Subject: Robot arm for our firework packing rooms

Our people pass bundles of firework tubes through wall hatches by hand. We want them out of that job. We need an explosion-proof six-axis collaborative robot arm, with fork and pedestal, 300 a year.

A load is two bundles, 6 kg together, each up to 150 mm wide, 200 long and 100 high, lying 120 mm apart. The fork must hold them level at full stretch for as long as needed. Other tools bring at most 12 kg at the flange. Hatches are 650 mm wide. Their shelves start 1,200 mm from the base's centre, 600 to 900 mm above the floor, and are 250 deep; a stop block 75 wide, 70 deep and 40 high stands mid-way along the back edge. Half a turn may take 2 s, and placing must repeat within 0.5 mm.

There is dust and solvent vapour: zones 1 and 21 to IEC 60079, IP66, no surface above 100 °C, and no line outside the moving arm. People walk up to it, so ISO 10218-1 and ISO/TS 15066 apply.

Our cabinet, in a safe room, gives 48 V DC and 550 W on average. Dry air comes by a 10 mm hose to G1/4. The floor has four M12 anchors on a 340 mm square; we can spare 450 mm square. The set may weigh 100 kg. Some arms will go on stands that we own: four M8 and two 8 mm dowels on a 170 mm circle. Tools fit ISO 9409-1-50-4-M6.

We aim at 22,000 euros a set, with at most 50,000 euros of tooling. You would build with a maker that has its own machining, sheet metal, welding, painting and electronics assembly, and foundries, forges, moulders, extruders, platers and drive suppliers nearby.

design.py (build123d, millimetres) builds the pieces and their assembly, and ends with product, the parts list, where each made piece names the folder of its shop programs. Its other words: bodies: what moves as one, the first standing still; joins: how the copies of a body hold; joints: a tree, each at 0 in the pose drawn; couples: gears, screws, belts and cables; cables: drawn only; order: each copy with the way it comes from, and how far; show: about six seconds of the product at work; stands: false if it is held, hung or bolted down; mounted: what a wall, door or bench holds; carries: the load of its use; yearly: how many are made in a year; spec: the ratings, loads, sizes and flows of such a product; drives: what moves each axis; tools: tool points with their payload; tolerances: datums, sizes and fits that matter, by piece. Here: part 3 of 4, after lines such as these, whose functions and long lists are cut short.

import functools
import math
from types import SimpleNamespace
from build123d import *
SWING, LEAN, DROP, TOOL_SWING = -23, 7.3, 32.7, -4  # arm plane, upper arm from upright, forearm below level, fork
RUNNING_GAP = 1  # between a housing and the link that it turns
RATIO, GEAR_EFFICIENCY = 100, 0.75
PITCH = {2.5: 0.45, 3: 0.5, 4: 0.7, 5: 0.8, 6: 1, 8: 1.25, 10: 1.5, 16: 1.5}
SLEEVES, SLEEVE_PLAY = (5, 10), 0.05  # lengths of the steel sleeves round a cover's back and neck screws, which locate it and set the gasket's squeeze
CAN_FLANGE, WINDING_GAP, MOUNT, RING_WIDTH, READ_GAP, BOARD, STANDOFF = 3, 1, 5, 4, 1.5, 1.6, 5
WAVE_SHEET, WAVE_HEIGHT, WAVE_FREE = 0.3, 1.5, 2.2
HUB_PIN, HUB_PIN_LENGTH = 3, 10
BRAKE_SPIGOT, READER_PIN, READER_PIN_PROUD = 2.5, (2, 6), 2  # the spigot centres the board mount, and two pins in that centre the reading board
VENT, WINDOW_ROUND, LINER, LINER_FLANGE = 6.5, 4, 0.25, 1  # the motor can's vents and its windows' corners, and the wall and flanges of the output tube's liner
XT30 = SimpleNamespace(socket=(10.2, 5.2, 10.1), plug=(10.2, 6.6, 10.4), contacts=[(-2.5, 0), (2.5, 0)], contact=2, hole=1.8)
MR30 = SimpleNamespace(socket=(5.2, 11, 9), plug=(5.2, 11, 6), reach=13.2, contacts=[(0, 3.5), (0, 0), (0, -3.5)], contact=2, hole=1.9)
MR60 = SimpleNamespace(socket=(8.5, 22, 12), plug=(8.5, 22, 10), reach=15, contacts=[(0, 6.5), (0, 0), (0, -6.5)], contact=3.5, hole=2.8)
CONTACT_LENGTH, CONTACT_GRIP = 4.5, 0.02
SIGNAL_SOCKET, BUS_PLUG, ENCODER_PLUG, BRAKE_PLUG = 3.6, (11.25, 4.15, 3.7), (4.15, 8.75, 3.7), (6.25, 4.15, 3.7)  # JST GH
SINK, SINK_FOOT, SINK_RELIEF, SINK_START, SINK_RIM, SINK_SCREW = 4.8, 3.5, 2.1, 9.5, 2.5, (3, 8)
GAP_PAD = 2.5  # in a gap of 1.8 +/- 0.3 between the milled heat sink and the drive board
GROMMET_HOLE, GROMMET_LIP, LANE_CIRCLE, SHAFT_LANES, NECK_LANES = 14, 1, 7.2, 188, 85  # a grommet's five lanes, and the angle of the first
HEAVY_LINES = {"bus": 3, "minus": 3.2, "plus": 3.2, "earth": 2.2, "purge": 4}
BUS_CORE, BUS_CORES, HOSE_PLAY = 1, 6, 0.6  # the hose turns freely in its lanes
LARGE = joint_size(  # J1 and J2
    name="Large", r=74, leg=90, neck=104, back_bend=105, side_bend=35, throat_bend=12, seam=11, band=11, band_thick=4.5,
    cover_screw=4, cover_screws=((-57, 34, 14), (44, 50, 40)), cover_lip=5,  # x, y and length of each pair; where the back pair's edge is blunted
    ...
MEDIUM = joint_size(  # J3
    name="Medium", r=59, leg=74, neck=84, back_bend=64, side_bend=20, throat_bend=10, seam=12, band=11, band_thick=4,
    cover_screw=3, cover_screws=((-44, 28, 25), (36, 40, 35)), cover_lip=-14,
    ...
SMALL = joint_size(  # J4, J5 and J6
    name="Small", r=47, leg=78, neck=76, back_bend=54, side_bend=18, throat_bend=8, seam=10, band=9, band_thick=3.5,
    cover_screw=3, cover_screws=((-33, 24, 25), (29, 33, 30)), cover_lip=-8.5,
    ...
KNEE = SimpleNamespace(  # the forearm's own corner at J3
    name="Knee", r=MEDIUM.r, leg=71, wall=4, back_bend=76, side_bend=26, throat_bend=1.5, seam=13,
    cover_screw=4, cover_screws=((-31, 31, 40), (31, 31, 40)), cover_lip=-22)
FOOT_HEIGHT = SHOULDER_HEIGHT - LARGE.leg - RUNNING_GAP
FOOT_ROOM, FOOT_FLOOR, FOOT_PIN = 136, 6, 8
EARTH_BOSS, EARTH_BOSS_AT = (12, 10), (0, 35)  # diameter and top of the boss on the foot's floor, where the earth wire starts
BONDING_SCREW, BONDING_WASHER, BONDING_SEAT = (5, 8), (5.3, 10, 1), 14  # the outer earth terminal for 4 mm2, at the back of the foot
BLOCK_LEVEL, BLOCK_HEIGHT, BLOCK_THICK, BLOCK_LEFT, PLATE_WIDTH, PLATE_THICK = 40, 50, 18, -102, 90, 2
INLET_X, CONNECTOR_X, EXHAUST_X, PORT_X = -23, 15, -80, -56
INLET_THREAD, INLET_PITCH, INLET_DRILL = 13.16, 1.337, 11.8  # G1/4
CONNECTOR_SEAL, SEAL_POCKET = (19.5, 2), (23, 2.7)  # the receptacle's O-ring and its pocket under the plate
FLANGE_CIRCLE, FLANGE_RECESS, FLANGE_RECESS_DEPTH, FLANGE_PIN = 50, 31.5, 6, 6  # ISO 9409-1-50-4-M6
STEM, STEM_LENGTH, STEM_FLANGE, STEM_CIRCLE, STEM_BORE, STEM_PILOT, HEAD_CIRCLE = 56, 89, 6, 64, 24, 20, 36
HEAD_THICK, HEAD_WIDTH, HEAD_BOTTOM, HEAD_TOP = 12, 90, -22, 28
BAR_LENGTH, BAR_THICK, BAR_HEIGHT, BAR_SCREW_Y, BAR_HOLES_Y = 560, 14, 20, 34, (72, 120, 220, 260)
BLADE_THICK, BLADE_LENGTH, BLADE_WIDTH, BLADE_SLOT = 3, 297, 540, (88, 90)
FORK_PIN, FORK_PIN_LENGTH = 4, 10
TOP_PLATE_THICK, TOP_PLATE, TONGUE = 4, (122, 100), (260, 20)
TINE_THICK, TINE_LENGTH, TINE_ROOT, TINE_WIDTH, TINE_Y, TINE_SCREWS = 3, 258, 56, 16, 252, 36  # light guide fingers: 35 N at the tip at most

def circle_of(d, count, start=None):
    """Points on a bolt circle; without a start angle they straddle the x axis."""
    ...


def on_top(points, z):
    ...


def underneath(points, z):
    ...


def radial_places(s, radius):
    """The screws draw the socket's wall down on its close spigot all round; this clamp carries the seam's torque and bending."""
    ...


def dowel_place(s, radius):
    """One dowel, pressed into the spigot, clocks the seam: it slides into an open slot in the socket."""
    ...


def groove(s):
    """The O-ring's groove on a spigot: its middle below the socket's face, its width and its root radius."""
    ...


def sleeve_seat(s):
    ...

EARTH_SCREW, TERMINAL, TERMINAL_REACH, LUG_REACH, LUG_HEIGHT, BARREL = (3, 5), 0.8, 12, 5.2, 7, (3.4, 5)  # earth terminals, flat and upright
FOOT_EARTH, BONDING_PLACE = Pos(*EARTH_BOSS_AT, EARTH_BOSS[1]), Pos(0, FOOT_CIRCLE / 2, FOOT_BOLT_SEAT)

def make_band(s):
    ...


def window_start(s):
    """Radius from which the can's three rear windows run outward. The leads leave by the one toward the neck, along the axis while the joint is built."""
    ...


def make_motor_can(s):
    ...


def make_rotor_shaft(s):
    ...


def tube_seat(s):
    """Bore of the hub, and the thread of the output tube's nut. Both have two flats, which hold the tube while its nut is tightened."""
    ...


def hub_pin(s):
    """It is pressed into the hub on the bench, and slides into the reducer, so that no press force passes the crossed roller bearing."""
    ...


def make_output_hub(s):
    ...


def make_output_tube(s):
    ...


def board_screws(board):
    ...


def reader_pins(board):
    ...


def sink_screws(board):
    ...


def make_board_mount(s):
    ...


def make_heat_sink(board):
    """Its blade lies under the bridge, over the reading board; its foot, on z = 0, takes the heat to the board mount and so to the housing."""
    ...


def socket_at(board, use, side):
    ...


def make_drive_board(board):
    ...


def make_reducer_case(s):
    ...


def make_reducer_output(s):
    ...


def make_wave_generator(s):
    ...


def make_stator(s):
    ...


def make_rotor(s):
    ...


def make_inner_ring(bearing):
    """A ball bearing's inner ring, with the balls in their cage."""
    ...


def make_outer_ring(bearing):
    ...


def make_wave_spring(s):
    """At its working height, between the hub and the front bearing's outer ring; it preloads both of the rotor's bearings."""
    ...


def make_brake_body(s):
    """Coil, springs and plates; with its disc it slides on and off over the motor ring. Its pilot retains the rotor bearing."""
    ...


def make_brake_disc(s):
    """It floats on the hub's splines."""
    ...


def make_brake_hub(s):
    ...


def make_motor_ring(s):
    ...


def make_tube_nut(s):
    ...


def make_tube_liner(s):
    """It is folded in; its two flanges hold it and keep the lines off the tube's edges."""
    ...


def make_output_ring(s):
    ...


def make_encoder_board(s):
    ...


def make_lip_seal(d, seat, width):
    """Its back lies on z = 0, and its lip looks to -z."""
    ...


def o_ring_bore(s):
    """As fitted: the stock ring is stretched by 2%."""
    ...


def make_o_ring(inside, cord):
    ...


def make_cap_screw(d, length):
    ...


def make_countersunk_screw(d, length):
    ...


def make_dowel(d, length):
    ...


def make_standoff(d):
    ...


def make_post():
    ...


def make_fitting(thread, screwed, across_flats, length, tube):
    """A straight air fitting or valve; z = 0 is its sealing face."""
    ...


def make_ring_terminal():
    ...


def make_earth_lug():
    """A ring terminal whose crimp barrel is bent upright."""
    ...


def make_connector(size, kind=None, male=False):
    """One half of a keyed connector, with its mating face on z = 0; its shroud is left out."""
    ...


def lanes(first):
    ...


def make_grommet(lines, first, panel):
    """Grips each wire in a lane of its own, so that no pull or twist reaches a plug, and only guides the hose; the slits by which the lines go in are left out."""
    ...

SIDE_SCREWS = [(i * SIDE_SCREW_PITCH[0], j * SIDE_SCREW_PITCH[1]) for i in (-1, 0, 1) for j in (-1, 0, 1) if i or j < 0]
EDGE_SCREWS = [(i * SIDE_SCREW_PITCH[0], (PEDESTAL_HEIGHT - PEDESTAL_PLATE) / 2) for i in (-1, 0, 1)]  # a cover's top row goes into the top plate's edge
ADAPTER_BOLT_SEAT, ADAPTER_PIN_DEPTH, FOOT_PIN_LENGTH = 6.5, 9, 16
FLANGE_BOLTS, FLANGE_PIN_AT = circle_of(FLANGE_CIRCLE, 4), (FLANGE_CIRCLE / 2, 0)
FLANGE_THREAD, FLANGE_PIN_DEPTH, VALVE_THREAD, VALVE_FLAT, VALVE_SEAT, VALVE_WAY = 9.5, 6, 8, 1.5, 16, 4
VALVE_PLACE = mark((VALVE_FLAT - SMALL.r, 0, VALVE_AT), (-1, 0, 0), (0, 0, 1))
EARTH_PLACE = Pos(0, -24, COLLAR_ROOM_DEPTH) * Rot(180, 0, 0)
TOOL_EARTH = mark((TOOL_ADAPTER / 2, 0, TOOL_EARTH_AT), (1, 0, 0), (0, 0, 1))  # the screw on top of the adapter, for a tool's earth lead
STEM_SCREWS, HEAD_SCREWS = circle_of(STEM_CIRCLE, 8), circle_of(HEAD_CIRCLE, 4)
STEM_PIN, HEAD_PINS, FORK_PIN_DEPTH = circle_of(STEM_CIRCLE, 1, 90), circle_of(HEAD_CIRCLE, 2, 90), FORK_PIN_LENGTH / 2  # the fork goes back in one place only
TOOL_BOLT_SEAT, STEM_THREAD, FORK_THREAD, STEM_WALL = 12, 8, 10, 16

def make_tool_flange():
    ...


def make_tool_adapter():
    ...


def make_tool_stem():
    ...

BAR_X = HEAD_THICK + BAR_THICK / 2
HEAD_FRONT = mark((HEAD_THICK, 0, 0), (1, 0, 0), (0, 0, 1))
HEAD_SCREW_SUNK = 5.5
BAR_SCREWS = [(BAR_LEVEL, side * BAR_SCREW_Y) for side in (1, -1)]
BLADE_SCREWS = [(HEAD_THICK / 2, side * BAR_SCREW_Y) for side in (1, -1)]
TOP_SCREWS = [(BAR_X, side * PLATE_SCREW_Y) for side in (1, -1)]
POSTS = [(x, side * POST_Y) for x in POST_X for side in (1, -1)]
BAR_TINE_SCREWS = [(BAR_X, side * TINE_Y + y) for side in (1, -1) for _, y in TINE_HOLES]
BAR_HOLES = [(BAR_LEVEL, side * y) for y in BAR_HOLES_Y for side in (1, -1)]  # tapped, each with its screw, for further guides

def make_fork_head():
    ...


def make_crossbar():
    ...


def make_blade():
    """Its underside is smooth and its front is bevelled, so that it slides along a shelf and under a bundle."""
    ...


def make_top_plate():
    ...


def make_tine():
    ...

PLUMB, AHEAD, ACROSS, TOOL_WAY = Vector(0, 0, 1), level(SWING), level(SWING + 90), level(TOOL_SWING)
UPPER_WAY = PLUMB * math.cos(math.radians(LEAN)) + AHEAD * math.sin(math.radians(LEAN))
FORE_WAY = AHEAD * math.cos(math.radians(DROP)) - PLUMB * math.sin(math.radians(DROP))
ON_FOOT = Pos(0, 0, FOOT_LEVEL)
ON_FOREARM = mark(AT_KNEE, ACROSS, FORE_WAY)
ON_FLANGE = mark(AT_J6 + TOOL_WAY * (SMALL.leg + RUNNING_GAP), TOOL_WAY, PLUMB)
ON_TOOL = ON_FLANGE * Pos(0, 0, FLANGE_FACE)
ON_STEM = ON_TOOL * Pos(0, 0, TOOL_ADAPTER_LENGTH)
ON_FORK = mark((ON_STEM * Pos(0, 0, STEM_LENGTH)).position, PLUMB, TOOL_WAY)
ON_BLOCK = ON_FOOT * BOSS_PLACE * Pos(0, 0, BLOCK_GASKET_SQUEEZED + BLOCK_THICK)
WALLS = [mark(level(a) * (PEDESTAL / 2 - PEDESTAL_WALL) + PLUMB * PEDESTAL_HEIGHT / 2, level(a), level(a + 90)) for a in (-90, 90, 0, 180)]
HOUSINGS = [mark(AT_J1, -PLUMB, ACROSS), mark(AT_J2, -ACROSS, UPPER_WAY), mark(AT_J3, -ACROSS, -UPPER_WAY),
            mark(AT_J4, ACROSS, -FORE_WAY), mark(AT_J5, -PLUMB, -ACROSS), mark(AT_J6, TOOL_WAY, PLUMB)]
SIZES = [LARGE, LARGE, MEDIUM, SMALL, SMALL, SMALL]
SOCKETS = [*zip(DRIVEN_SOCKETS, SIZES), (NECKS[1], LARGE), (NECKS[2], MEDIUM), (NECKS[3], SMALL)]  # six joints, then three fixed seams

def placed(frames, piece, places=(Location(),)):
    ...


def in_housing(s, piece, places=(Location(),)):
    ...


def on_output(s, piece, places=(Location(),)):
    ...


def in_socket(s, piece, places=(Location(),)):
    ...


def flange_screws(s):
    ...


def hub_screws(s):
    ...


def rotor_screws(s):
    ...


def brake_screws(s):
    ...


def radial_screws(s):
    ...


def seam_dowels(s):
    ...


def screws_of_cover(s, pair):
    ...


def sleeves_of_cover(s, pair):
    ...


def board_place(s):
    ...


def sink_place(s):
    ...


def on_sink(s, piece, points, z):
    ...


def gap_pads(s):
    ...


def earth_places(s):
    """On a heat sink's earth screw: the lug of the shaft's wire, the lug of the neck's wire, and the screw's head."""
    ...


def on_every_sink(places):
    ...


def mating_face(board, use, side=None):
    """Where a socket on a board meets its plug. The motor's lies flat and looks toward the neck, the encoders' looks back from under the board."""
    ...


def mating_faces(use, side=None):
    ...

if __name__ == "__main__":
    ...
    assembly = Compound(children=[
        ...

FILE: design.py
        *screws_of_cover(SMALL, 1),  # Small neck cover screw
        *sleeves_of_cover(SMALL, 0),  # Small back cover sleeve
        *sleeves_of_cover(SMALL, 1),  # Small neck cover sleeve
        *in_socket(SMALL, make_band(SMALL)),  # Small band
        *radial_screws(SMALL),  # Small radial screw
        *seam_dowels(SMALL),  # Small seam dowel
        *in_socket(SMALL, make_o_ring(o_ring_bore(SMALL), SMALL.cord), [Pos(0, 0, -groove(SMALL)[0])]),  # Small O-ring
        *in_housing(SMALL, make_reducer_case(SMALL)),  # Small reducer case
        *on_output(SMALL, make_reducer_output(SMALL)),  # Small reducer output
        *in_housing(SMALL, make_wave_generator(SMALL)),  # Small wave generator
        *flange_screws(SMALL),  # Small flange screw
        *in_housing(SMALL, make_lip_seal(SMALL.spigot, *SMALL.seal), [Pos(0, 0, SMALL.leg)]),  # Small lip seal
        *in_housing(SMALL, make_lip_seal(SMALL.input, *SMALL.input_seal), underneath([(0, 0)], SMALL.gear_end)),  # Small input seal
        *on_output(SMALL, make_output_hub(SMALL)),  # Small output hub
        *hub_screws(SMALL),  # Small hub screw
        *on_output(SMALL, make_dowel(HUB_PIN, HUB_PIN_LENGTH), on_top([hub_pin(SMALL)], SMALL.leg - HUB_PIN_LENGTH / 2)),  # Small hub pin
        *on_output(SMALL, make_output_tube(SMALL)),  # Small output tube
        *on_output(SMALL, make_tube_liner(SMALL)),  # Small tube liner
        *on_output(SMALL, make_tube_nut(SMALL)),  # Small tube nut
        *in_housing(SMALL, make_motor_can(SMALL)),  # Small motor can
        *in_housing(SMALL, make_stator(SMALL)),  # Small stator
        *in_housing(SMALL, make_rotor(SMALL)),  # Small rotor
        *in_housing(SMALL, make_rotor_shaft(SMALL)),  # Small rotor shaft
        *rotor_screws(SMALL),  # Small rotor screw
        *in_housing(SMALL, make_inner_ring(SMALL.bearing), [Pos(0, 0, SMALL.bearing_end)]),  # Small rotor bearing inner
        *in_housing(SMALL, make_outer_ring(SMALL.bearing), [Pos(0, 0, SMALL.bearing_end)]),  # Small rotor bearing outer
        *in_housing(SMALL, make_inner_ring(SMALL.front_bearing), [Pos(0, 0, SMALL.front_end)]),  # Small front bearing inner
        *on_output(SMALL, make_outer_ring(SMALL.front_bearing), [Pos(0, 0, SMALL.front_end)]),  # Small front bearing outer
        *on_output(SMALL, make_wave_spring(SMALL), [Pos(0, 0, SMALL.leg - WAVE_HEIGHT)]),  # Small wave spring
        *on_output(SMALL, make_inner_ring(SMALL.tube_bearing), [Pos(0, 0, SMALL.ring_top)]),  # Small tube bearing inner
        *in_housing(SMALL, make_outer_ring(SMALL.tube_bearing), [Pos(0, 0, SMALL.ring_top)]),  # Small tube bearing outer
        *in_housing(SMALL, make_brake_body(SMALL)),  # Small brake body
        *in_housing(SMALL, make_brake_disc(SMALL)),  # Small brake disc
        *in_housing(SMALL, make_brake_hub(SMALL)),  # Small brake hub
        *in_housing(SMALL, make_board_mount(SMALL)),  # Small board mount
        *brake_screws(SMALL),  # Small brake screw
        *in_housing(SMALL, make_motor_ring(SMALL)),  # Small motor ring
        *on_output(SMALL, make_output_ring(SMALL)),  # Small output ring
        *in_housing(SMALL, make_dowel(*READER_PIN), on_top(reader_pins(SMALL.board), SMALL.mount_end - READER_PIN_PROUD)),  # Small reader pin
        *in_housing(SMALL, make_encoder_board(SMALL)),  # Small encoder board
        *in_housing(SMALL, make_heat_sink(SMALL.board), [sink_place(SMALL)]),  # Small heat sink
        *on_sink(SMALL, make_countersunk_screw(*SINK_SCREW), sink_screws(SMALL.board), SINK_FOOT),  # Small sink screw
        *on_sink(SMALL, make_grommet(SMALL.neck_lines, NECK_LANES, SINK_FOOT), [SMALL.board.tongue], 0),  # Small neck grommet
        *gap_pads(SMALL),  # Small gap pad
        *in_housing(SMALL, make_standoff(SMALL.board.screw), underneath(board_screws(SMALL.board), SMALL.mount_end - BOARD)),  # Small standoff
        *in_housing(SMALL, make_drive_board(SMALL.board), [board_place(SMALL)]),  # Small drive board
        *in_housing(SMALL, make_grommet(SMALL.shaft_lines, SHAFT_LANES, BOARD), [board_place(SMALL)]),  # Small grommet
        *in_housing(SMALL, make_cap_screw(SMALL.board.screw, 5), underneath(board_screws(SMALL.board), SMALL.board_end)),  # Small board screw
        *placed(mating_faces("power", "shaft"), make_connector(XT30.socket, XT30, male=True), [Rot(180, 0, 0)]),  # Shaft power socket
        *placed(mating_faces("power", "shaft")[:5], make_connector(XT30.plug, XT30)),  # Shaft power plug
        *placed(mating_faces("power", "neck"), make_connector(XT30.socket, XT30), [Rot(180, 0, 0)]),  # Neck power socket
        *placed(mating_faces("power", "neck"), make_connector(XT30.plug, XT30, male=True)),  # Neck power plug
        *placed(mating_faces("motor")[:3], make_connector(MR60.socket, MR60, male=True), [Rot(180, 0, 0)]),  # Large motor socket
        *placed(mating_faces("motor")[:3], make_connector(MR60.plug, MR60)),  # Large motor plug
        *placed(mating_faces("motor")[3:], make_connector(MR30.socket, MR30, male=True), [Rot(180, 0, 0)]),  # Motor socket
        *placed(mating_faces("motor")[3:], make_connector(MR30.plug, MR30)),  # Motor plug
        *placed(mating_faces("bus", "shaft")[:5], make_connector(BUS_PLUG)),  # Shaft bus plug
        *placed(mating_faces("bus", "neck"), make_connector(BUS_PLUG)),  # Neck bus plug
        *placed(mating_faces("encoder"), make_connector(ENCODER_PLUG)),  # Encoder plug
        *placed(mating_faces("brake"), make_connector(BRAKE_PLUG)),  # Brake plug
        *placed([*on_every_sink(slice(2)), ON_FOOT * FOOT_EARTH], make_earth_lug()),  # Earth lug
        ON_FLANGE * make_tool_flange(),  # Tool flange-1
        ON_FLANGE * EARTH_PLACE * make_ring_terminal(),  # Earth terminal-1
        *placed([*(place * Pos(0, 0, TERMINAL) for place in (ON_FLANGE * EARTH_PLACE, ON_FOOT * FOOT_EARTH)), *on_every_sink(slice(2, 3))], make_cap_screw(*EARTH_SCREW)),  # Earth screw
        ON_FLANGE * VALVE_PLACE * make_fitting(10, 6, 14, 19, 6),  # Relief valve-1

        ON_TOOL * Pos(*FLANGE_PIN_AT, -FLANGE_PIN_DEPTH) * make_dowel(FLANGE_PIN, 12),  # Flange pin-1
        ON_TOOL * make_tool_adapter(),  # Tool adapter-1
        *placed([ON_TOOL], make_cap_screw(6, 20), on_top(FLANGE_BOLTS, TOOL_BOLT_SEAT)),  # Tool bolt
        ON_TOOL * TOOL_EARTH * make_cap_screw(*EARTH_SCREW),  # Adapter screw-1
        ON_STEM * make_tool_stem(),  # Tool stem-1
        *placed([ON_STEM], make_cap_screw(4, 12), on_top(STEM_SCREWS, STEM_FLANGE)),  # Stem screw
        *placed([ON_STEM], make_dowel(FORK_PIN, FORK_PIN_LENGTH), on_top(STEM_PIN, -FORK_PIN_DEPTH) + on_top(HEAD_PINS, STEM_LENGTH - FORK_PIN_DEPTH)),  # Fork pin
        ON_FORK * make_fork_head(),  # Fork head-1
        *placed([ON_FORK * HEAD_FRONT], make_cap_screw(5, 14), on_top(HEAD_SCREWS, -HEAD_SCREW_SUNK)),  # Head screw
        ON_FORK * make_crossbar(),  # Crossbar-1
        *placed([ON_FORK * HEAD_FRONT], make_cap_screw(5, 25), on_top(BAR_SCREWS, BAR_THICK)),  # Bar screw
        *placed([ON_FORK * HEAD_FRONT], make_cap_screw(4, 12), underneath(BAR_HOLES, 0)),  # Guide screw
        ON_FORK * Pos(0, 0, HEAD_TOP) * make_top_plate(),  # Top plate-1
        *placed([ON_FORK], make_cap_screw(4, 12), on_top(POSTS, HEAD_TOP + TOP_PLATE_THICK)),  # Top screw
        *placed([ON_FORK], make_countersunk_screw(4, 12), on_top(TOP_SCREWS, HEAD_TOP + TOP_PLATE_THICK)),  # Plate screw
        *placed([ON_FORK], make_post(), on_top(POSTS, HEAD_BOTTOM)),  # Post
        ON_FORK * Pos(0, 0, HEAD_BOTTOM - BLADE_THICK) * make_blade(),  # Blade-1
        *placed([ON_FORK], make_countersunk_screw(4, 10), underneath(BLADE_SCREWS + POSTS, HEAD_BOTTOM - BLADE_THICK)),  # Blade screw
        *placed([ON_FORK], make_tine(), on_top([(BAR_X, TINE_Y), (BAR_X, -TINE_Y)], HEAD_TOP - BAR_HEIGHT - TINE_THICK)),  # Tine
        *placed([ON_FORK], make_cap_screw(4, 10), underneath(BAR_TINE_SCREWS, HEAD_TOP - BAR_HEIGHT - TINE_THICK)),  # Tine screw
    ])


# ================================================================ the product
LINKS = ["base", "shoulder", "upper arm", "forearm", "wrist 2", "wrist 3", "flange"]
HOUSING_LINK, OUTPUT_LINK = [1, 2, 2, 3, 4, 5], [0, 1, 3, 4, 5, 6]  # J1 and J2 turn with their housings
SOCKET_LINK = [*OUTPUT_LINK, 2, 2, 3]
SOCKET_PIECE = ["Foot-1", "Large housing-1", "Forearm-1", "Small housing-2", "Small housing-3", "Tool flange-1", "Large housing-2", "Medium housing-1", "Small housing-1"]
JOINTS = [f"J{j + 1}" for j in range(6)]
WHITE, SEAM, STEEL = "#f1efe7 paint", "#b4b2ac rubber", "stainless steel"


def many(name, count, first=1):
    return [f"{name}-{k}" for k in range(first, first + count)]


def of(j, *names):
    """The copies of these pieces at joint j (6 to 8: the fixed seams)."""
    s = SOCKETS[j][1]
    earlier = sum(size is s for _, size in SOCKETS[:j])
    counts = {"flange screw": s.flange_screws[2], "hub screw": s.hub_screws[2], "rotor screw": s.rotor_screws[2], "radial screw": s.radial[2],
              "reader pin": 2, "brake screw": 3, "standoff": 4, "board screw": 4, "sink screw": 2,
              **{f"{pair} cover {piece}": 2 for pair in ("back", "neck") for piece in ("screw", "sleeve")}}
    return [copy for name in names for copy in many(f"{s.name} {name}", counts.get(name, 1), earlier * counts.get(name, 1) + 1)]


def motor_connector(j, half):
    return f"Large motor {half}-{j + 1}" if j < 3 else f"Motor {half}-{j - 2}"


def board_sockets(j):
    return [f"Shaft power socket-{j + 1}", f"Neck power socket-{j + 1}", motor_connector(j, "socket")]


def board_plugs(j):
    """The plugs that stand upright on a joint's board; neither power nor bus goes on beyond J6."""
    return [f"{name} plug-{j + 1}" for name in ("Shaft power", "Shaft bus", "Neck power", "Neck bus", "Brake")[2 * (j == 5):]]


def earthing(j):
    return [*many("Earth lug", 2, 2 * j + 1), f"Earth screw-{j + 3}"]


def way(frame, z=1):
    return [round(v, 6) for v in Plane(frame).z_dir * z]


def made(name, material, finish):
    return {name: {"folder": name.lower().replace(" ", "_"), "material": material, "finish": finish}}


def bought(name, what, material=None, finish=None, grams=None, **more):
    given = {"bought": what, "material": material, "finish": finish, "grams": grams, **more}
    return {name: {key: value for key, value in given.items() if value is not None}}


def thread(d, start, end, male=False, pitch=None):
    return {"male": male, "d": d, "pitch": pitch or PITCH[d], "from": list(start), "to": list(end)}


def cap_screw(name, d, length, finish="blackened steel"):
    return bought(name, f"ISO4762 M{d}x{length}", finish=finish)


GRAMS = {  # estimated from catalogue parts of these sizes: reducer (case, output, wave generator), stator, rotor, bearings, brake (body, disc, hub), rings, reading board, seals, nut
    "Large": dict(reducer=(2130, 900, 200), stator=920, rotor=367, bearing=103, front_bearing=25, tube_bearing=74, brake=(430, 25, 30), rings=(14, 18), reader=16, seal=22, input_seal=7, nut=53),
    "Medium": dict(reducer=(1000, 450, 105), stator=370, rotor=150, bearing=52, front_bearing=15, tube_bearing=42, brake=(270, 17, 25), rings=(12, 14), reader=17, seal=12, input_seal=5, nut=25),
    "Small": dict(reducer=(430, 215, 60), stator=160, rotor=62, bearing=29, front_bearing=7, tube_bearing=18, brake=(180, 8, 18), rings=(8, 7), reader=11, seal=9, input_seal=3, nut=13)}
BEARING_NUMBERS = {  # rotor, front and tube bearing; the front one's seals keep the gear's grease out of the hollow shaft
    "Large": ("6812-2Z", "6709-2RS", "6907-2Z"), "Medium": ("6810-2Z", "6707-2RS", "6905-2Z"), "Small": ("6807-2Z", "6705-2RS", "6903-2Z")}


def cover_sleeves(s):
    return [bought(f"{s.name} {pair} cover sleeve", f"steel spacer sleeve {sleeve_seat(s)} x {s.cover_screw + 0.3} x {length}", "stainless steel 303", STEEL) for pair, length in zip(("back", "neck"), SLEEVES)]


# Reducers, brakes, encoders and lip seals are their makers' slim versions for robot joints, to the joint's own sizes and not stock sizes
def joint_pieces(s):
    n, g = s.name, GRAMS[s.name]
    reducer = (f"strain wave reducer, hollow hat-type simple unit {s.gear}, high-torque, {RATIO} to 1, {s.rated} N m average, {s.peak} N m peak, bore {s.gear_bore}, "
               f"crossed roller bearing for {s.tilt} N m of tilt, with seats for an input seal and a front bearing")
    winding = f"wound for {round(s.speed * RATIO / 6)} rpm on 48 V, " + " and ".join(f"{amps} A at {torque / RATIO / GEAR_EFFICIENCY:.1f} N m" for amps, torque in zip(s.motor_amps, (s.rated, s.peak)))
    motor = f"frameless torque motor {s.stator} x {s.stack}, bore {s.rotor_bore}, {s.motor_torque} N m, potted, with thermistor, {winding}"
    brake = f"spring-applied hollow-shaft brake {s.brake_torque} N m, 48 V 8 W, {s.brake} x {s.brake_length}"
    hub_threads = [thread(s.hub_screws[0], (x, y, s.leg), (x, y, s.leg - 2 * s.hub_screws[0])) for x, y in circle_of(s.hub_screws[3], s.hub_screws[2])]
    rotor_threads = [thread(s.rotor_screws[0], (x, y, s.input_end), (x, y, s.input_end + 8)) for x, y in circle_of(s.rotor_screws[3], s.rotor_screws[2])]
    stud = s.board.screw
    pieces = [
        made(f"{n} housing", "aluminium A356", WHITE), made(f"{n} cover", "aluminium A356", WHITE), made(f"{n} cover gasket", "rubber FKM", SEAM),
        made(f"{n} band", "rubber EPDM", "#6f7174 rubber"), made(f"{n} output hub", "aluminium 7075-T6", "grey anodised aluminium"),
        made(f"{n} output tube", "aluminium 7075-T6", "aluminium"), made(f"{n} motor can", "aluminium 6061-T6", "aluminium"),
        made(f"{n} rotor shaft", "alloy steel 42CrMo4", "blackened steel"), made(f"{n} board mount", "aluminium 6061-T6", "aluminium"),
        {f"{n} drive board": {"folder": f"{s.board.name}_drive_board", "material": "FR4", "finish": "green"}},
        {f"{n} heat sink": {"folder": f"{s.board.name}_heat_sink", "material": "aluminium 6061-T6", "finish": "aluminium"}},
        bought(f"{n} gap pad", f"self-adhesive insulating thermal gap pad {s.board.sink_step[1] - SINK_START:g} x {2 * s.board.sink:g} x {GAP_PAD}, putty-soft on a glass carrier, 5 W/mK", "silicone", "grey rubber"),
        bought(f"{n} sink screw", "ISO10642 M{}x{}".format(*SINK_SCREW)),
        bought(f"{n} reducer case", reducer, "alloy steel", "grey steel", g["reducer"][0]),
        bought(f"{n} reducer output", reducer, "bearing steel", "bright steel", g["reducer"][1], threads=hub_threads),
        bought(f"{n} wave generator", reducer, "alloy steel", "bright steel", g["reducer"][2], threads=rotor_threads),
        bought(f"{n} stator", motor, "laminated silicon steel with copper windings", "copper", g["stator"]),
        bought(f"{n} rotor", motor, "steel ring with neodymium magnets", "nickel", g["rotor"]),
        *(bought(f"{n} {name}", f"slit cable grommet for a {GROMMET_HOLE} mm hole in a {panel} mm panel, five lanes", "silicone", "black rubber") for name, panel in (("grommet", BOARD), ("neck grommet", SINK_FOOT))),
        bought(f"{n} tube liner", f"PTFE sleeve {s.tube_bore} x {LINER}, {s.tube_mouth - s.shaft_end:g} between flared ends", "PTFE", "white plastic", flexible=True),
        bought(f"{n} tube nut", f"slotted shaft nut KM{s.tube_nut[0]}, M{tube_seat(s)} x {s.tube_nut[1]}", "mild steel S235", "bright steel", g["nut"],
               threads=[thread(tube_seat(s), (0, 0, s.hub_floor), (0, 0, s.hub_floor + s.tube_nut[3]), pitch=s.tube_nut[1])]),
        bought(f"{n} brake body", brake, "mild steel S235", "zinc steel", g["brake"][0]),
        bought(f"{n} brake disc", brake, "steel disc with linings", "black steel", g["brake"][1]),
        bought(f"{n} brake hub", f"splined hub of the brake, bore {s.bearing[0] - 1}", "steel C45", "black steel", g["brake"][2]),
        bought(f"{n} wave spring", f"wave spring washer for a {s.front_bearing[1]} bearing bore, {s.waves} waves, {WAVE_HEIGHT} working height, {WAVE_FREE} free", "spring steel", "blackened steel"),
        bought(f"{n} motor ring", f"magnetic code ring {s.motor_ring} x {s.bearing[0] - 3}, 17 bit", "stainless steel with a ferrite track", "black steel", g["rings"][0]),
        bought(f"{n} output ring", f"magnetic code ring {s.output_ring} x {s.tube_bearing[0] - 1}, absolute 20 bit", "stainless steel with a ferrite track", "black steel", g["rings"][1]),
        bought(f"{n} encoder board", f"dual magnetic encoder reading board {s.board.d} x {s.tube_bore + 1}, 3.3 V 0.3 W, SPI", "FR4", "blue", g["reader"]),
        bought(f"{n} lip seal", f"rotary shaft seal {s.spigot} x {s.seal[0]} x {s.seal[1]}, low friction, FKM", "rubber FKM", "black rubber", g["seal"]),
        bought(f"{n} input seal", f"rotary shaft seal {s.input} x {s.input_seal[0]} x {s.input_seal[1]}, without spring, FKM", "rubber FKM", "black rubber", g["input_seal"]),
        bought(f"{n} O-ring", f"ORING {s.o_ring}x{s.cord}", "rubber FKM", "black rubber"),
        bought(f"{n} hub pin", f"ISO2338 {HUB_PIN}x{HUB_PIN_LENGTH}"),
        bought(f"{n} radial screw", f"ISO10642 M{s.radial[0]}x{s.radial[1]}"),
        bought(f"{n} seam dowel", "ISO2338 {}x{}".format(*s.dowel)), bought(f"{n} reader pin", "ISO2338 {}x{}".format(*READER_PIN)),
        *cover_sleeves(s),
        bought(f"{n} standoff", f"male-female hexagon standoff M{stud} x {STANDOFF} + 6, brass", "brass", "brass", 1,
               threads=[thread(stud, (0, 0, 0), (0, 0, -6), True), thread(stud, (0, 0, STANDOFF), (0, 0, STANDOFF - 4))]),
        cap_screw(f"{n} flange screw", *s.flange_screws[:2]), cap_screw(f"{n} hub screw", *s.hub_screws[:2]), cap_screw(f"{n} rotor screw", *s.rotor_screws[:2]),
        cap_screw(f"{n} brake screw", *s.brake_screws[:2]), cap_screw(f"{n} board screw", stud, 5),
        *(cap_screw(f"{n} {pair} cover screw", s.cover_screw, length, STEEL if s is LARGE else "blackened steel") for pair, (_, _, length) in zip(("back", "neck"), s.cover_screws))]
    bearings = ("rotor", s.bearing, g["bearing"]), ("front", s.front_bearing, g["front_bearing"]), ("tube", s.tube_bearing, g["tube_bearing"])
    for (name, (d, outer, width), grams), number in zip(bearings, BEARING_NUMBERS[n]):
        what = f"ball bearing {number}, {d} x {outer} x {width}"
        pieces += [bought(f"{n} {name} bearing {side}", what, "bearing steel", "ground steel", grams / 2) for side in ("inner", "outer")]
    return pieces


SOCKETS_BOUGHT = {"Shaft power": ("XT30UPB-M board connector, 30 A", 1.5), "Neck power": ("XT30UPB-F board connector, 30 A", 1.5),
                  "Large motor": ("MR60PW-M board connector, 60 A", 5), "Motor": ("MR30PW-M board connector, 30 A", 1.5)}
BLUE, YELLOW, PLUG = "#14609a paint", "#f0c419 plastic", "circular Ex plug, size 16, 12 poles, 60 V 35 A, with strain relief"
PIECES = [
    made("Floor plate", "mild steel S235", BLUE), made("Pedestal wall", "mild steel S235", BLUE), made("Pedestal frame", "mild steel S235", BLUE),
    made("Pedestal top", "mild steel S235", BLUE), made("Side cover", "steel DC01", BLUE), made("Adapter plate", "mild steel S235", "blackened steel"),
    made("Foot", "aluminium A356", WHITE), made("Upper arm", "aluminium A356", WHITE), made("Forearm", "aluminium A356", WHITE),
    made("Knee cover", "aluminium A356", WHITE), made("Knee cover gasket", "rubber FKM", SEAM),
    made("Block gasket", "rubber FKM", "dark grey rubber"), made("Connection block", "aluminium 6061-T6", WHITE), made("Connector plate", "aluminium 5052-H32", "#dedcd5 paint"),
    made("Tool flange", "aluminium 6061-T6", "anodised aluminium"), made("Tool adapter", "aluminium 6061-T6", "#5a5557 anodised aluminium"),
    made("Tool stem", "aluminium 6061-T6", "polished aluminium"), made("Fork head", "aluminium 6061-T6", "aluminium"), made("Crossbar", "aluminium 6061-T6", "aluminium"),
    made("Top plate", "aluminium 7075-T6", "aluminium"), made("Blade", "aluminium 7075-T6", "aluminium"), made("Tine", "aluminium 7075-T6", "aluminium"),
    cap_screw("Side screw", 6, 8, STEEL), cap_screw("Adapter bolt", 8, 16), cap_screw("Foot bolt", 8, 30, STEEL), bought("Foot pin", f"ISO2338 {FOOT_PIN}x{FOOT_PIN_LENGTH}"),
    cap_screw("Block screw", 4, 30), cap_screw("Receptacle screw", 3, 12, STEEL), bought("Passage plug", "ISO4026 M8x8", finish=STEEL),
    cap_screw("Knee cover screw", KNEE.cover_screw, KNEE.cover_screws[0][2]), bought("Flange pin", f"ISO2338 {FLANGE_PIN}x12"),
    cap_screw("Tool bolt", 6, 20), cap_screw("Stem screw", 4, 12, STEEL), cap_screw("Head screw", 5, 14, STEEL), cap_screw("Bar screw", 5, 25, STEEL),
    cap_screw("Top screw", 4, 12, STEEL), bought("Blade screw", "ISO10642 M4x10", finish=STEEL), cap_screw("Tine screw", 4, 10, STEEL),
    bought("Plate screw", "ISO10642 M4x12", finish=STEEL), cap_screw("Guide screw", 4, 12), cap_screw("Adapter screw", *EARTH_SCREW, STEEL),
    bought("Fork pin", f"ISO2338 {FORK_PIN}x{FORK_PIN_LENGTH}"), *cover_sleeves(KNEE),
    cap_screw("Bonding screw", *BONDING_SCREW, STEEL), bought("Bonding washer", f"ISO7089 M{BONDING_SCREW[0]}", finish=STEEL),
    bought("Post", "round standoff 10 x 50, M4 female at both ends", "stainless steel 303", STEEL, 27,
           threads=[thread(4, (0, 0, 0), (0, 0, 12)), thread(4, (0, 0, HEAD_TOP - HEAD_BOTTOM), (0, 0, HEAD_TOP - HEAD_BOTTOM - 12))]),
    bought("Air inlet", "purge air inlet G1/4 for a 10 mm hose, with sealing ring and a 4 mm stem inside, nickel-plated", "brass", "#d8c9a0 nickel", 30, threads=[thread(INLET_THREAD, (0, 0, 0), (0, 0, -7), True, INLET_PITCH)]),
    bought("Pressure port", "pressure test nipple M5 for a 4 mm hose, self-closing, with sealing ring", "brass", "dark nickel", 4, threads=[thread(5, (0, 0, 0), (0, 0, -4), True)]),
    bought("Exhaust valve", "purge exhaust valve M16 x 1.5 with sealing ring and spark arrestor, opens at 10 mbar", "aluminium", WHITE, 22, threads=[thread(16, (0, 0, 0), (0, 0, -6), True)]),
    bought("Relief valve", "relief valve M10 with sealing ring, 0.3 bar", "brass", "brass", 20, threads=[thread(10, (0, 0, 0), (0, 0, -6), True)]),
    bought("Receptacle", "circular Ex receptacle, size 16, square flange, sealed, with a cable clamp at the rear, 12 poles, 60 V 35 A", "brass", "nickel", 70, threads=[thread(22, (0, 0, 20), (0, 0, 6), True, 1)]),
    bought("Receptacle seal", "ORING {}x{}".format(*CONNECTOR_SEAL), "rubber FKM", "black rubber"),
    bought("Plug", PLUG, "brass", "nickel", 75, threads=[thread(22, (0, 0, 8), (0, 0, 20), False, 1)]), bought("Backshell", PLUG, "PA6", "black plastic", 15),
    bought("Earth terminal", "ring terminal 1.5 mm2, M3, on the earth wire", "copper", "tin", 0.5), cap_screw("Earth screw", *EARTH_SCREW, STEEL),
    bought("Earth lug", "ring terminal 1.5 mm2, M3, bent 90 degrees, on the earth wire", "copper", "tin", 0.5),
    *(bought(f"{use} socket", what, "PA6", YELLOW, grams) for use, (what, grams) in SOCKETS_BOUGHT.items()),
    *(bought(name, f"{what}, on its cable", "PA6", finish, grams) for name, what, finish, grams in (
        ("Shaft power plug", "XT30 female plug, wires soldered across its cups, with a hood", YELLOW, 1.5), ("Neck power plug", "XT30 male plug, wires soldered across its cups, with a hood", YELLOW, 1.5),
        ("Large motor plug", "MR60 female plug", YELLOW, 5), ("Motor plug", "MR30 female plug", YELLOW, 1.5),
        *((f"{use} plug", f"JST GH latching plug, {poles} poles", "white plastic", 0.2) for use, poles in (("Shaft bus", 8), ("Neck bus", 8), ("Encoder", 6), ("Brake", 4))))),
    *(piece for s in (LARGE, MEDIUM, SMALL) for piece in joint_pieces(s))]

FORK = ["Tool stem-1", *many("Stem screw", len(STEM_SCREWS)), *many("Fork pin", 3), "Fork head-1", *many("Head screw", 4), "Crossbar-1", *many("Bar screw", 2), "Top plate-1", *many("Top screw", 4),
        *many("Plate screw", 2), *many("Guide screw", len(BAR_HOLES)), *many("Post", 4), "Blade-1", *many("Blade screw", 6), *many("Tine", 2), *many("Tine screw", 4)]
KNEE_SLEEVES = [*many("Knee back cover sleeve", 2), *many("Knee neck cover sleeve", 2)]
SPIGOT_PIECE = [*(hub for j in range(6) for hub in of(j, "output hub")), "Upper arm-1", "Upper arm-1", "Forearm-1"]
BODIES = {link: [] for link in LINKS}
BODIES["upper arm"] += ["Upper arm-1"]
BODIES["forearm"] += ["Forearm-1", "Knee cover-1", "Knee cover gasket-1", *many("Knee cover screw", 4), *KNEE_SLEEVES]
BODIES["flange"] += ["Tool flange-1", "Earth terminal-1", "Earth screw-1", "Relief valve-1", "Flange pin-1", "Tool adapter-1", "Adapter screw-1", *many("Tool bolt", 4), *FORK]
JOINS = [*([wall, plate, "weld"] for wall in (*many("Pedestal wall", 2), *many("Pedestal frame", 2)) for plate in ("Floor plate-1", "Pedestal top-1")),  # MAG seams
         *([wall, frame, "weld"] for wall in many("Pedestal wall", 2) for frame in many("Pedestal frame", 2)),
         *([pin, "Adapter plate-1", "press"] for pin in many("Foot pin", 2)), ["Flange pin-1", "Tool flange-1", "press"], ["Knee cover gasket-1", "Forearm-1", "glue"],
         ["Fork pin-1", "Tool adapter-1", "press"], *([pin, "Tool stem-1", "press"] for pin in many("Fork pin", 2, 2))]  # but for the seams' and the hubs', dowels are m6 in H7, drawn at their nominal size
for j, link in enumerate(SOCKET_LINK):
    BODIES[LINKS[link]] += of(j, "band", "radial screw", "seam dowel", "O-ring")
    JOINS += [[*of(j, "band"), SOCKET_PIECE[j], "press"], [*of(j, "seam dowel"), SPIGOT_PIECE[j], "press"]]
for j in range(6):
    BODIES[LINKS[HOUSING_LINK[j]]] += of(j, "housing", "cover", "cover gasket", "back cover screw", "neck cover screw", "back cover sleeve", "neck cover sleeve", "reducer case", "flange screw", "lip seal",
                                         "input seal", "motor can", "stator", "rotor bearing outer", "brake body", "board mount", "brake screw", "reader pin", "encoder board", "heat sink", "sink screw", "neck grommet",
                                         "gap pad", "standoff", "drive board", "grommet", "board screw")
    # The JST plugs latch in headers that are part of the board: no join
    BODIES[LINKS[HOUSING_LINK[j]]] += [*board_sockets(j), *board_plugs(j), motor_connector(j, "plug"), f"Encoder plug-{j + 1}", *earthing(j)]
    JOINS += [[socket, *of(j, "drive board"), "solder"] for socket in board_sockets(j)]
    JOINS += [[socket.replace("socket", "plug"), socket, "press"] for socket in board_sockets(j)[j == 5:]]  # sprung contacts
    BODIES[LINKS[OUTPUT_LINK[j]]] += of(j, "reducer output", "front bearing outer", "wave spring", "output hub", "hub screw", "hub pin", "output tube", "tube liner", "tube nut", "tube bearing inner", "output ring")
    BODIES[f"{JOINTS[j]} rotor"] = of(j, "wave generator", "rotor shaft", "rotor", "rotor screw", "rotor bearing inner", "front bearing inner", "tube bearing outer", "brake hub", "brake disc", "motor ring")
    JOINS += [[pin, *of(j, "board mount"), "press"] for pin in of(j, "reader pin")]
    JOINS += [[*of(j, a, b), how] for a, b, how in (
        ("stator", "motor can", "glue"), ("rotor", "rotor shaft", "glue"), ("motor ring", "rotor shaft", "glue"), ("output ring", "output tube", "glue"), ("cover gasket", "housing", "glue"),
        ("rotor bearing inner", "rotor shaft", "press"), ("brake hub", "rotor shaft", "press"), ("tube bearing inner", "output tube", "press"), ("tube liner", "output tube", "press"),
        ("front bearing inner", "wave generator", "press"), ("input seal", "reducer case", "press"),
        ("hub pin", "output hub", "press"), ("lip seal", "housing", "press"), ("grommet", "drive board", "press"), ("neck grommet", "heat sink", "press"), ("gap pad", "heat sink", "glue"))]

# Each axis turns about its housing's z. Ranges are the controller's, about the upright zero; POSE is where the arm stands in them.
# The controller also keeps the arm off its own links, the pedestal and the floor, which a range can't say
POSE = [SWING, LEAN, 90 - LEAN + DROP, -DROP, SWING - TOOL_SWING, 0]
TRAVEL = [360, 360, 165, 360, 360, 360]
SENSE = [-1, -1, -1, 1, 1, 1]
AXES, COUPLES, DRIVES = [], [], []
for j, (name, s, frame) in enumerate(zip(JOINTS, SIZES, HOUSINGS)):
    at, axis = list(frame.position), way(frame, SENSE[j])
    AXES += [{"name": name, "type": "hinge", "on": LINKS[j], "moves": LINKS[j + 1], "at": at, "axis": axis, "range": [-TRAVEL[j] - POSE[j], TRAVEL[j] - POSE[j]]},
             {"name": f"{name} rotor", "type": "hinge", "on": LINKS[HOUSING_LINK[j]], "moves": f"{name} rotor", "at": at, "axis": axis}]
    COUPLES += [{"follows": f"{name} rotor", "drive": name, "ratio": RATIO if j < 2 else -RATIO, "between": of(j, "wave generator", "reducer output"), "unit": True}]
    # rated is the reducer's permitted mean torque over a cycle (at the wrist, the motor's), peak its repeated peak
    DRIVES += [{"joint": name, "by": of(j, "stator", "rotor"), "rated": s.rated, "peak": s.peak, "speed": s.speed, "brake": True}]


def put(copies, direction=None, travel=None):
    return {"put": copies, "from": list(direction), "travel": travel} if direction else {"put": copies}


def stretched_on(copies):
    return {"put": copies, "in_place": "opened"}


def spigot_steps(j):
    frame, s = SOCKETS[j]
    return [put(of(j, "seam dowel"), way(frame * dowel_place(s, s.r)), 25), stretched_on(of(j, "O-ring"))]


def joint_steps(j):
    """A joint is built on the bench: the cartridge goes into the housing from the output's end, the boards through the cover's opening."""
    name, frame, front, rear = JOINTS[j], Plane(HOUSINGS[j]), way(HOUSINGS[j]), way(HOUSINGS[j], -1)
    cartridge = [
        put(of(j, "reducer case", "reducer output", "wave generator")), put(of(j, "front bearing inner", "front bearing outer"), front, 30), put(of(j, "input seal"), rear, 30),
        {"group": f"{name} shaft", "steps": [put(of(j, "rotor shaft")), put(of(j, "rotor"), rear, 90)]},
        put([f"@{name} shaft"], rear, 30), put(of(j, "rotor screw"), rear, 90),
        {"group": f"{name} can", "steps": [put(of(j, "motor can")), put(of(j, "stator"), front, 80)]},
        put([f"@{name} can"], rear, 110), put(of(j, "rotor bearing inner", "rotor bearing outer"), rear, 50),
        *(put(of(j, *names), rear, 50) for names in (["brake hub"], ["motor ring"], ["brake body", "brake disc"])),
        {"group": f"{name} mount", "steps": [put(of(j, "board mount")), put(of(j, "reader pin"), rear, 20)]}, put([f"@{name} mount"], rear, 50), put(of(j, "brake screw"), rear, 50)]
    tube = [put(of(j, "output tube")), stretched_on(of(j, "tube liner")), put(of(j, "tube bearing inner", "tube bearing outer"), rear, 30), put(of(j, "output ring"), rear, 30)]
    return {"group": name, "steps": [
        put(of(j, "housing")), {"group": f"{name} cartridge", "steps": cartridge}, put([f"@{name} cartridge"], front, 140),
        *(put(of(j, piece), front, 60) for piece in ("flange screw", "lip seal", "wave spring")),
        {"group": f"{name} hub", "steps": [put(of(j, "output hub")), put(of(j, "hub pin"), rear, 20), *spigot_steps(j)]}, put([f"@{name} hub"], front, 60), put(of(j, "hub screw"), front, 50),
        {"group": f"{name} tube", "steps": tube}, put([f"@{name} tube"], rear, 180), put(of(j, "tube nut"), front, 50), put(of(j, "encoder board"), rear, 80),
        {"group": f"{name} sink", "steps": [put(of(j, "heat sink")), stretched_on(of(j, "neck grommet"))]},
        {"put": [f"@{name} sink"], "path": [list(frame.z_dir * -3), list(frame.x_dir * -8), list(frame.z_dir * -70)]},
        *(put(of(j, piece), rear, 80) for piece in ("sink screw", "gap pad", "standoff")),
        {"group": f"{name} board", "steps": [put(of(j, "drive board")), put(board_sockets(j), rear, 20), stretched_on(of(j, "grommet"))]}, put([f"@{name} board"], rear, 80), put(of(j, "board screw"), rear, 80)]}


def seam_steps(j):
    frame, s = SOCKETS[j]
    screws = zip(of(j, "radial screw"), radial_places(s, s.r))
    return [*(put([screw], way(frame * place), 25) for screw, place in screws), stretched_on(of(j, "band"))]


def plug_steps(j):
    frame = Plane(HOUSINGS[j])
    return [*(put([copy], -frame.z_dir, 60) for copy in earthing(j)), put(board_plugs(j), -frame.z_dir, 60), put([f"Encoder plug-{j + 1}"], -frame.x_dir, 50),
            {"put": [motor_connector(j, "plug")], "path": [list(frame.x_dir * (CONTACT_LENGTH + 0.5)), list(frame.z_dir * -60)]}]


def cover_steps(frame, *copies):
    return [put(these, way(frame, -1), 110) for these in copies]


# The harness and the hose are drawn through each link as it is added, the power lead with its plug first, which is no step here
FRONT, ABOVE, BELOW = way(ON_BLOCK), [0, 0, 1], [0, 0, -1]
SIDE_COUNT = len(SIDE_SCREWS + EDGE_SCREWS)
ORDER = [
    put(["Floor plate-1"]), put(many("Pedestal wall", 2), ABOVE, 30), put(many("Pedestal frame", 2), ABOVE, 400), put(["Pedestal top-1"], ABOVE, 30),
    *(step for k in range(2) for step in (put([f"Side cover-{k + 1}"], way(WALLS[2 + k]), 80), put(many("Side screw", SIDE_COUNT, SIDE_COUNT * k + 1), way(WALLS[2 + k]), 80))),
    *(put(copies, ABOVE, 60) for copies in (["Adapter plate-1"], many("Adapter bolt", 4), many("Foot pin", 2), ["Foot-1"], many("Foot bolt", 4), ["Bonding washer-1"], ["Bonding screw-1"])),
    put(["Earth lug-13"], ABOVE, 90), put(["Earth screw-2"], ABOVE, 90),
    joint_steps(0), put(["@J1"], ABOVE, 40), *seam_steps(0),
    joint_steps(1), put(["@J2"], ACROSS, 40), *seam_steps(1),
    {"group": "upper tube", "steps": [put(["Upper arm-1"]), *spigot_steps(6), *spigot_steps(7)]}, put(["@upper tube"], UPPER_WAY, 40), *seam_steps(6),
    joint_steps(2), put(["@J3"], UPPER_WAY, 40), *seam_steps(7),
    {"group": "fore tube", "steps": [put(["Forearm-1"]), *spigot_steps(8)]}, put(["@fore tube"], -ACROSS, 40), *seam_steps(2),
    joint_steps(3), put(["@J4"], FORE_WAY, 40), *seam_steps(8),
    joint_steps(4), put(["@J5"], ACROSS, 40), *seam_steps(3),
    joint_steps(5), put(["@J6"], BELOW, 40), *seam_steps(4),
    {"group": "collar", "steps": [put(["Tool flange-1"]), put(["Earth terminal-1"], -TOOL_WAY, 40), put(["Earth screw-1"], -TOOL_WAY, 40)]},
    put(["@collar"], TOOL_WAY, 40), *seam_steps(5), put(["Relief valve-1"], BELOW, 30),
    *(put(copies, FRONT, 80) for copies in (["Block gasket-1"], ["Connection block-1"], ["Receptacle seal-1"], ["Connector plate-1"], many("Block screw", 4), ["Air inlet-1", "Pressure port-1", "Exhaust valve-1"],
                                            ["Receptacle-1"], many("Receptacle screw", 4), ["Plug-1", "Backshell-1"])),
    put(["Passage plug-1"], [-1, 0, 0], 40),
    *(step for j in range(6) for step in plug_steps(j)),
    *(step for j in range(6) for step in cover_steps(HOUSINGS[j], of(j, "back cover sleeve", "neck cover sleeve"), of(j, "cover gasket"), of(j, "cover"), of(j, "back cover screw", "neck cover screw"))),
    *cover_steps(ON_FOREARM, KNEE_SLEEVES, ["Knee cover gasket-1"], ["Knee cover-1"], many("Knee cover screw", 4)),
    *(put(copies, TOOL_WAY, 110) for copies in (["Flange pin-1"], ["Tool adapter-1"], many("Tool bolt", 4), ["Fork pin-1"], ["Tool stem-1"], many("Stem screw", len(STEM_SCREWS)), many("Fork pin", 2, 2),
                                                ["Fork head-1"], many("Head screw", 4), ["Crossbar-1"], many("Bar screw", 2))),
    put(many("Tine", 2), BELOW, 30), put(many("Tine screw", 4), BELOW, 30), put(["Blade-1"], BELOW, 30), put(many("Post", 4), ABOVE, 60), put(many("Blade screw", 6), BELOW, 30),
    put(["Top plate-1"], ABOVE, 30), put([*many("Top screw", 4), *many("Plate screw", 2), "Adapter screw-1"], ABOVE, 30), put(many("Guide screw", len(BAR_HOLES)), -TOOL_WAY, 30)]

# ---------------------------------------------------------------- harness
BEND = 3.1  # radius of a bend, in diameters
BRAKE_LEAD, THIN_LEAD, SUPPLY_CABLE = 1.6, 1, 9
POWER_MOUTH, SIGNAL_MOUTH = XT30.socket[2] + XT30.plug[2] - 2.5, SIGNAL_SOCKET + BUS_PLUG[2]  # where a lead leaves its plug, above the board
CRIMP = 2  # how far it reaches into the plug
LOOP_CLEAR = 13.5  # from an output tube's mouth to the twist loop
COLOURS = {"plus": "red plastic", "minus": "black plastic", "bus": "#7a4fb0 plastic", "earth": "#7fb539 plastic", "purge": "#3a86d8 plastic"}


def cable(d, finish, route):
    """A cable along a list of (link, corner); each corner is rounded to the least radius that the cable bears."""
    ways = [(b - a).normalized() for (_, a), (_, b) in zip(route, route[1:])]
    through = [(*route[0], ways[0])]
    for (link, corner), before, after in zip(route[1:], ways, ways[1:]):
        reach = BEND * d * math.tan(math.radians(before.get_angle(after)) / 2)
        through += [(link, at, along) for at, along in ((corner - before * reach, before), (corner + after * reach, after)) if (at - through[-1][1]).length > 1.5]
    through += [(*route[-1], ways[-1])]
    through = [entry for entry, following in zip(through, through[1:] + [None]) if not following or (following[1] - entry[1]).length > 1.5]
    return {"d": d, "finish": finish, "through": [[link, [round(v, 2) for v in at], [round(v, 4) for v in along]] for link, at, along in through]}


def loose_cores(bundle):
    """The bus's cores, which lie side by side round the middle of their bundle."""
    cores = [{**bundle, "d": BUS_CORE, "through": []} for _ in range(BUS_CORES)]
    across = Plane((0, 0, 0), z_dir=bundle["through"][0][2])
    for link, at, along in bundle["through"]:
        halfway = (across.z_dir + Vector(along)).normalized()
        across = Plane(at, across.x_dir - halfway * 2 * across.x_dir.dot(halfway), along)
        for core, place in zip(cores, circle_of(bundle["d"] - BUS_CORE, BUS_CORES)):
            core["through"].append([link, [round(v, 2) for v in across.from_local_coords(place)], along])
    return cores


def over_board(j, points, links=HOUSING_LINK):
    """Corners as (x, y, height above the drive board)."""
    return [(LINKS[links[j]], (HOUSINGS[j] * board_place(SIZES[j]) * Pos(x, y, BOARD + height)).position) for x, y, height in points]


def from_socket(s, line, side):
    """Out of a plug or a lug, as far as the level at which the line crosses the board; the hose has no end there."""
    board = s.board
    if line == "purge":
        return []
    if line == "bus":
        return [(*socket_at(board, "bus", side), SIGNAL_MOUTH + out) for out in (-CRIMP, BEND * HEAVY_LINES[line])]
    if line == "earth":
        barrel = (board_place(s).inverse() * earth_places(s)[side == "neck"] * Pos(0, -LUG_REACH, LUG_HEIGHT - CRIMP - BOARD)).position
        return [tuple(barrel), (barrel.X, barrel.Y, 14.5 if side == "neck" else 12)]
    (x, y), out = socket_at(board, "power", side), 1 if side == "neck" else -1
    return [(x + out * (XT30.plug[0] / 2 - CRIMP), y + out * {"plus": -1.7, "minus": 1.7}[line], POWER_MOUTH)]


def through_shaft(j, line, beyond):
    """From the board through its grommet and the lined hollow shaft, where the line is free to twist, to a corner beyond the hub."""
    s, lane = SIZES[j], lanes(SHAFT_LANES)[line]
    start = from_socket(s, line, "shaft")
    level = start[-1][2] if start else GROMMET_LIP + BEND * HEAVY_LINES[line]
    return over_board(j, [*start, (*lane, level)]) + over_board(j, [(*lane, s.board_end - s.leg - beyond)], OUTPUT_LINK)


def toward_neck(j, line, onward=False):
    """From the board through the heat sink's grommet, beyond which the line lies in a slack bow; onward: and to the middle of the neck, for a long link."""
    s, reach = SIZES[j], GROMMET_LIP + BEND * HEAVY_LINES[line]
    (x, y), (u, v) = s.board.tongue, lanes(NECK_LANES)[line]
    start = from_socket(s, line, "neck") or [(x - 11, y - 15, reach)]
    bow = s.board_end - s.mount_end - 1.2 * reach
    return over_board(j, [*start, (x + u, y + v, start[-1][2]), (x + u, y + v, bow), *([(s.neck + 10, v, s.board_end + u)] if onward else [])])


def twist_loop(j, line):
    """Where a hub enters a joint's neck, the line makes an open loop in front of it, which winds and unwinds as the hub turns."""
    s, (u, v) = SIZES[j], lanes(NECK_LANES)[line]
    *bends, top = s.loop
    return toward_neck(j, line) + over_board(j, [(x + u, y + side * v, s.board_end - top - v) for (x, y), side in zip(bends, (1, -1))])

def trunk(line):
    """A line's six runs, each from the base outward."""
    x, y = lanes(SHAFT_LANES)[line]
    if line == "earth":
        foot = [("base", (ON_FOOT * Pos(*EARTH_BOSS_AT) * Pos(0, -LUG_REACH, z)).position) for z in (EARTH_BOSS[1] + LUG_HEIGHT - CRIMP, BLOCK_LEVEL)]
    else:
        port = ON_BLOCK * (Pos(INLET_X, 0, -7) if line == "purge" else Pos(CONNECTOR_X + x, y, -BLOCK_THICK))
        foot = [("base", (port * Pos(0, 0, -depth)).position) for depth in (0, 55)]
    hub = [s.tube_mouth - s.leg + LOOP_CLEAR for s in SIZES]
    return [foot + through_shaft(0, line, RUNNING_GAP + FOOT_HEIGHT - BLOCK_LEVEL)[::-1],
            twist_loop(0, line) + through_shaft(1, line, hub[1])[::-1],
            toward_neck(1, line, True) + toward_neck(2, line, True)[::-1],
            through_shaft(2, line, RUNNING_GAP + KNEE.leg) + toward_neck(3, line, True)[::-1],
            *(through_shaft(j, line, hub[j]) + twist_loop(j + 1, line)[::-1] for j in (3, 4))]


def joint_leads(j):
    s, board = SIZES[j], SIZES[j].board
    winding = window_start(s) + 0.5 + s.lead / 2, s.board_end - s.stack_end + s.winding - 0.5
    plug, mouth = board.motor + board.connector.reach + board.connector.plug[2], board.connector.socket[0] / 2
    loop = max(plug, board.tongue[0] - 3) + BEND * s.lead
    motor = [[(winding[0], math.copysign(s.lead + 0.3, y) if y else 0, winding[1]), (loop, y, winding[1] + 0.7 * (loop - winding[0])), (loop, y, mouth), (plug - CRIMP, y, mouth)]
             for _, y in board.connector.contacts]
    (x, y), edge, top, coil = board.brake, board.front[0] + 5, SIGNAL_MOUTH + BEND * BRAKE_LEAD, s.board_end - s.can_end + s.brake_length / 2
    brake = [(math.sqrt((s.brake / 2) ** 2 - y**2), y, coil), (edge, y, coil), (edge, y, top), (x - 1, y, top), (x - 1, y, SIGNAL_MOUTH - CRIMP)]
    beside = -1.5 * s.lead - 1.2
    thermistor = [(winding[0], beside, winding[1]), (s.seat_bore / 2 + 3, beside, winding[1] + 3), (edge + 2, y - 2, coil), (edge + 2, y - 2, top - 2), (x + 1.5, y, top - 2), (x + 1.5, y, SIGNAL_MOUTH - CRIMP)]
    reader, socket, back = s.board_end - s.mount_end + BOARD / 2, mating_face(board, "encoder").position, -board.back - 6
    encoder = [(-board.back, 8, reader), (back, 8, reader), (back, 0, socket.Z - BOARD), (socket.X - ENCODER_PLUG[2] + CRIMP, 0, socket.Z - BOARD)]
    return [cable(size, finish, over_board(j, points)) for size, finish, points in (
        *((s.lead, "orange plastic", phase) for phase in motor), (BRAKE_LEAD, "yellow plastic", brake), (THIN_LEAD, "white plastic", thermistor), (THIN_LEAD, "grey plastic", encoder))]
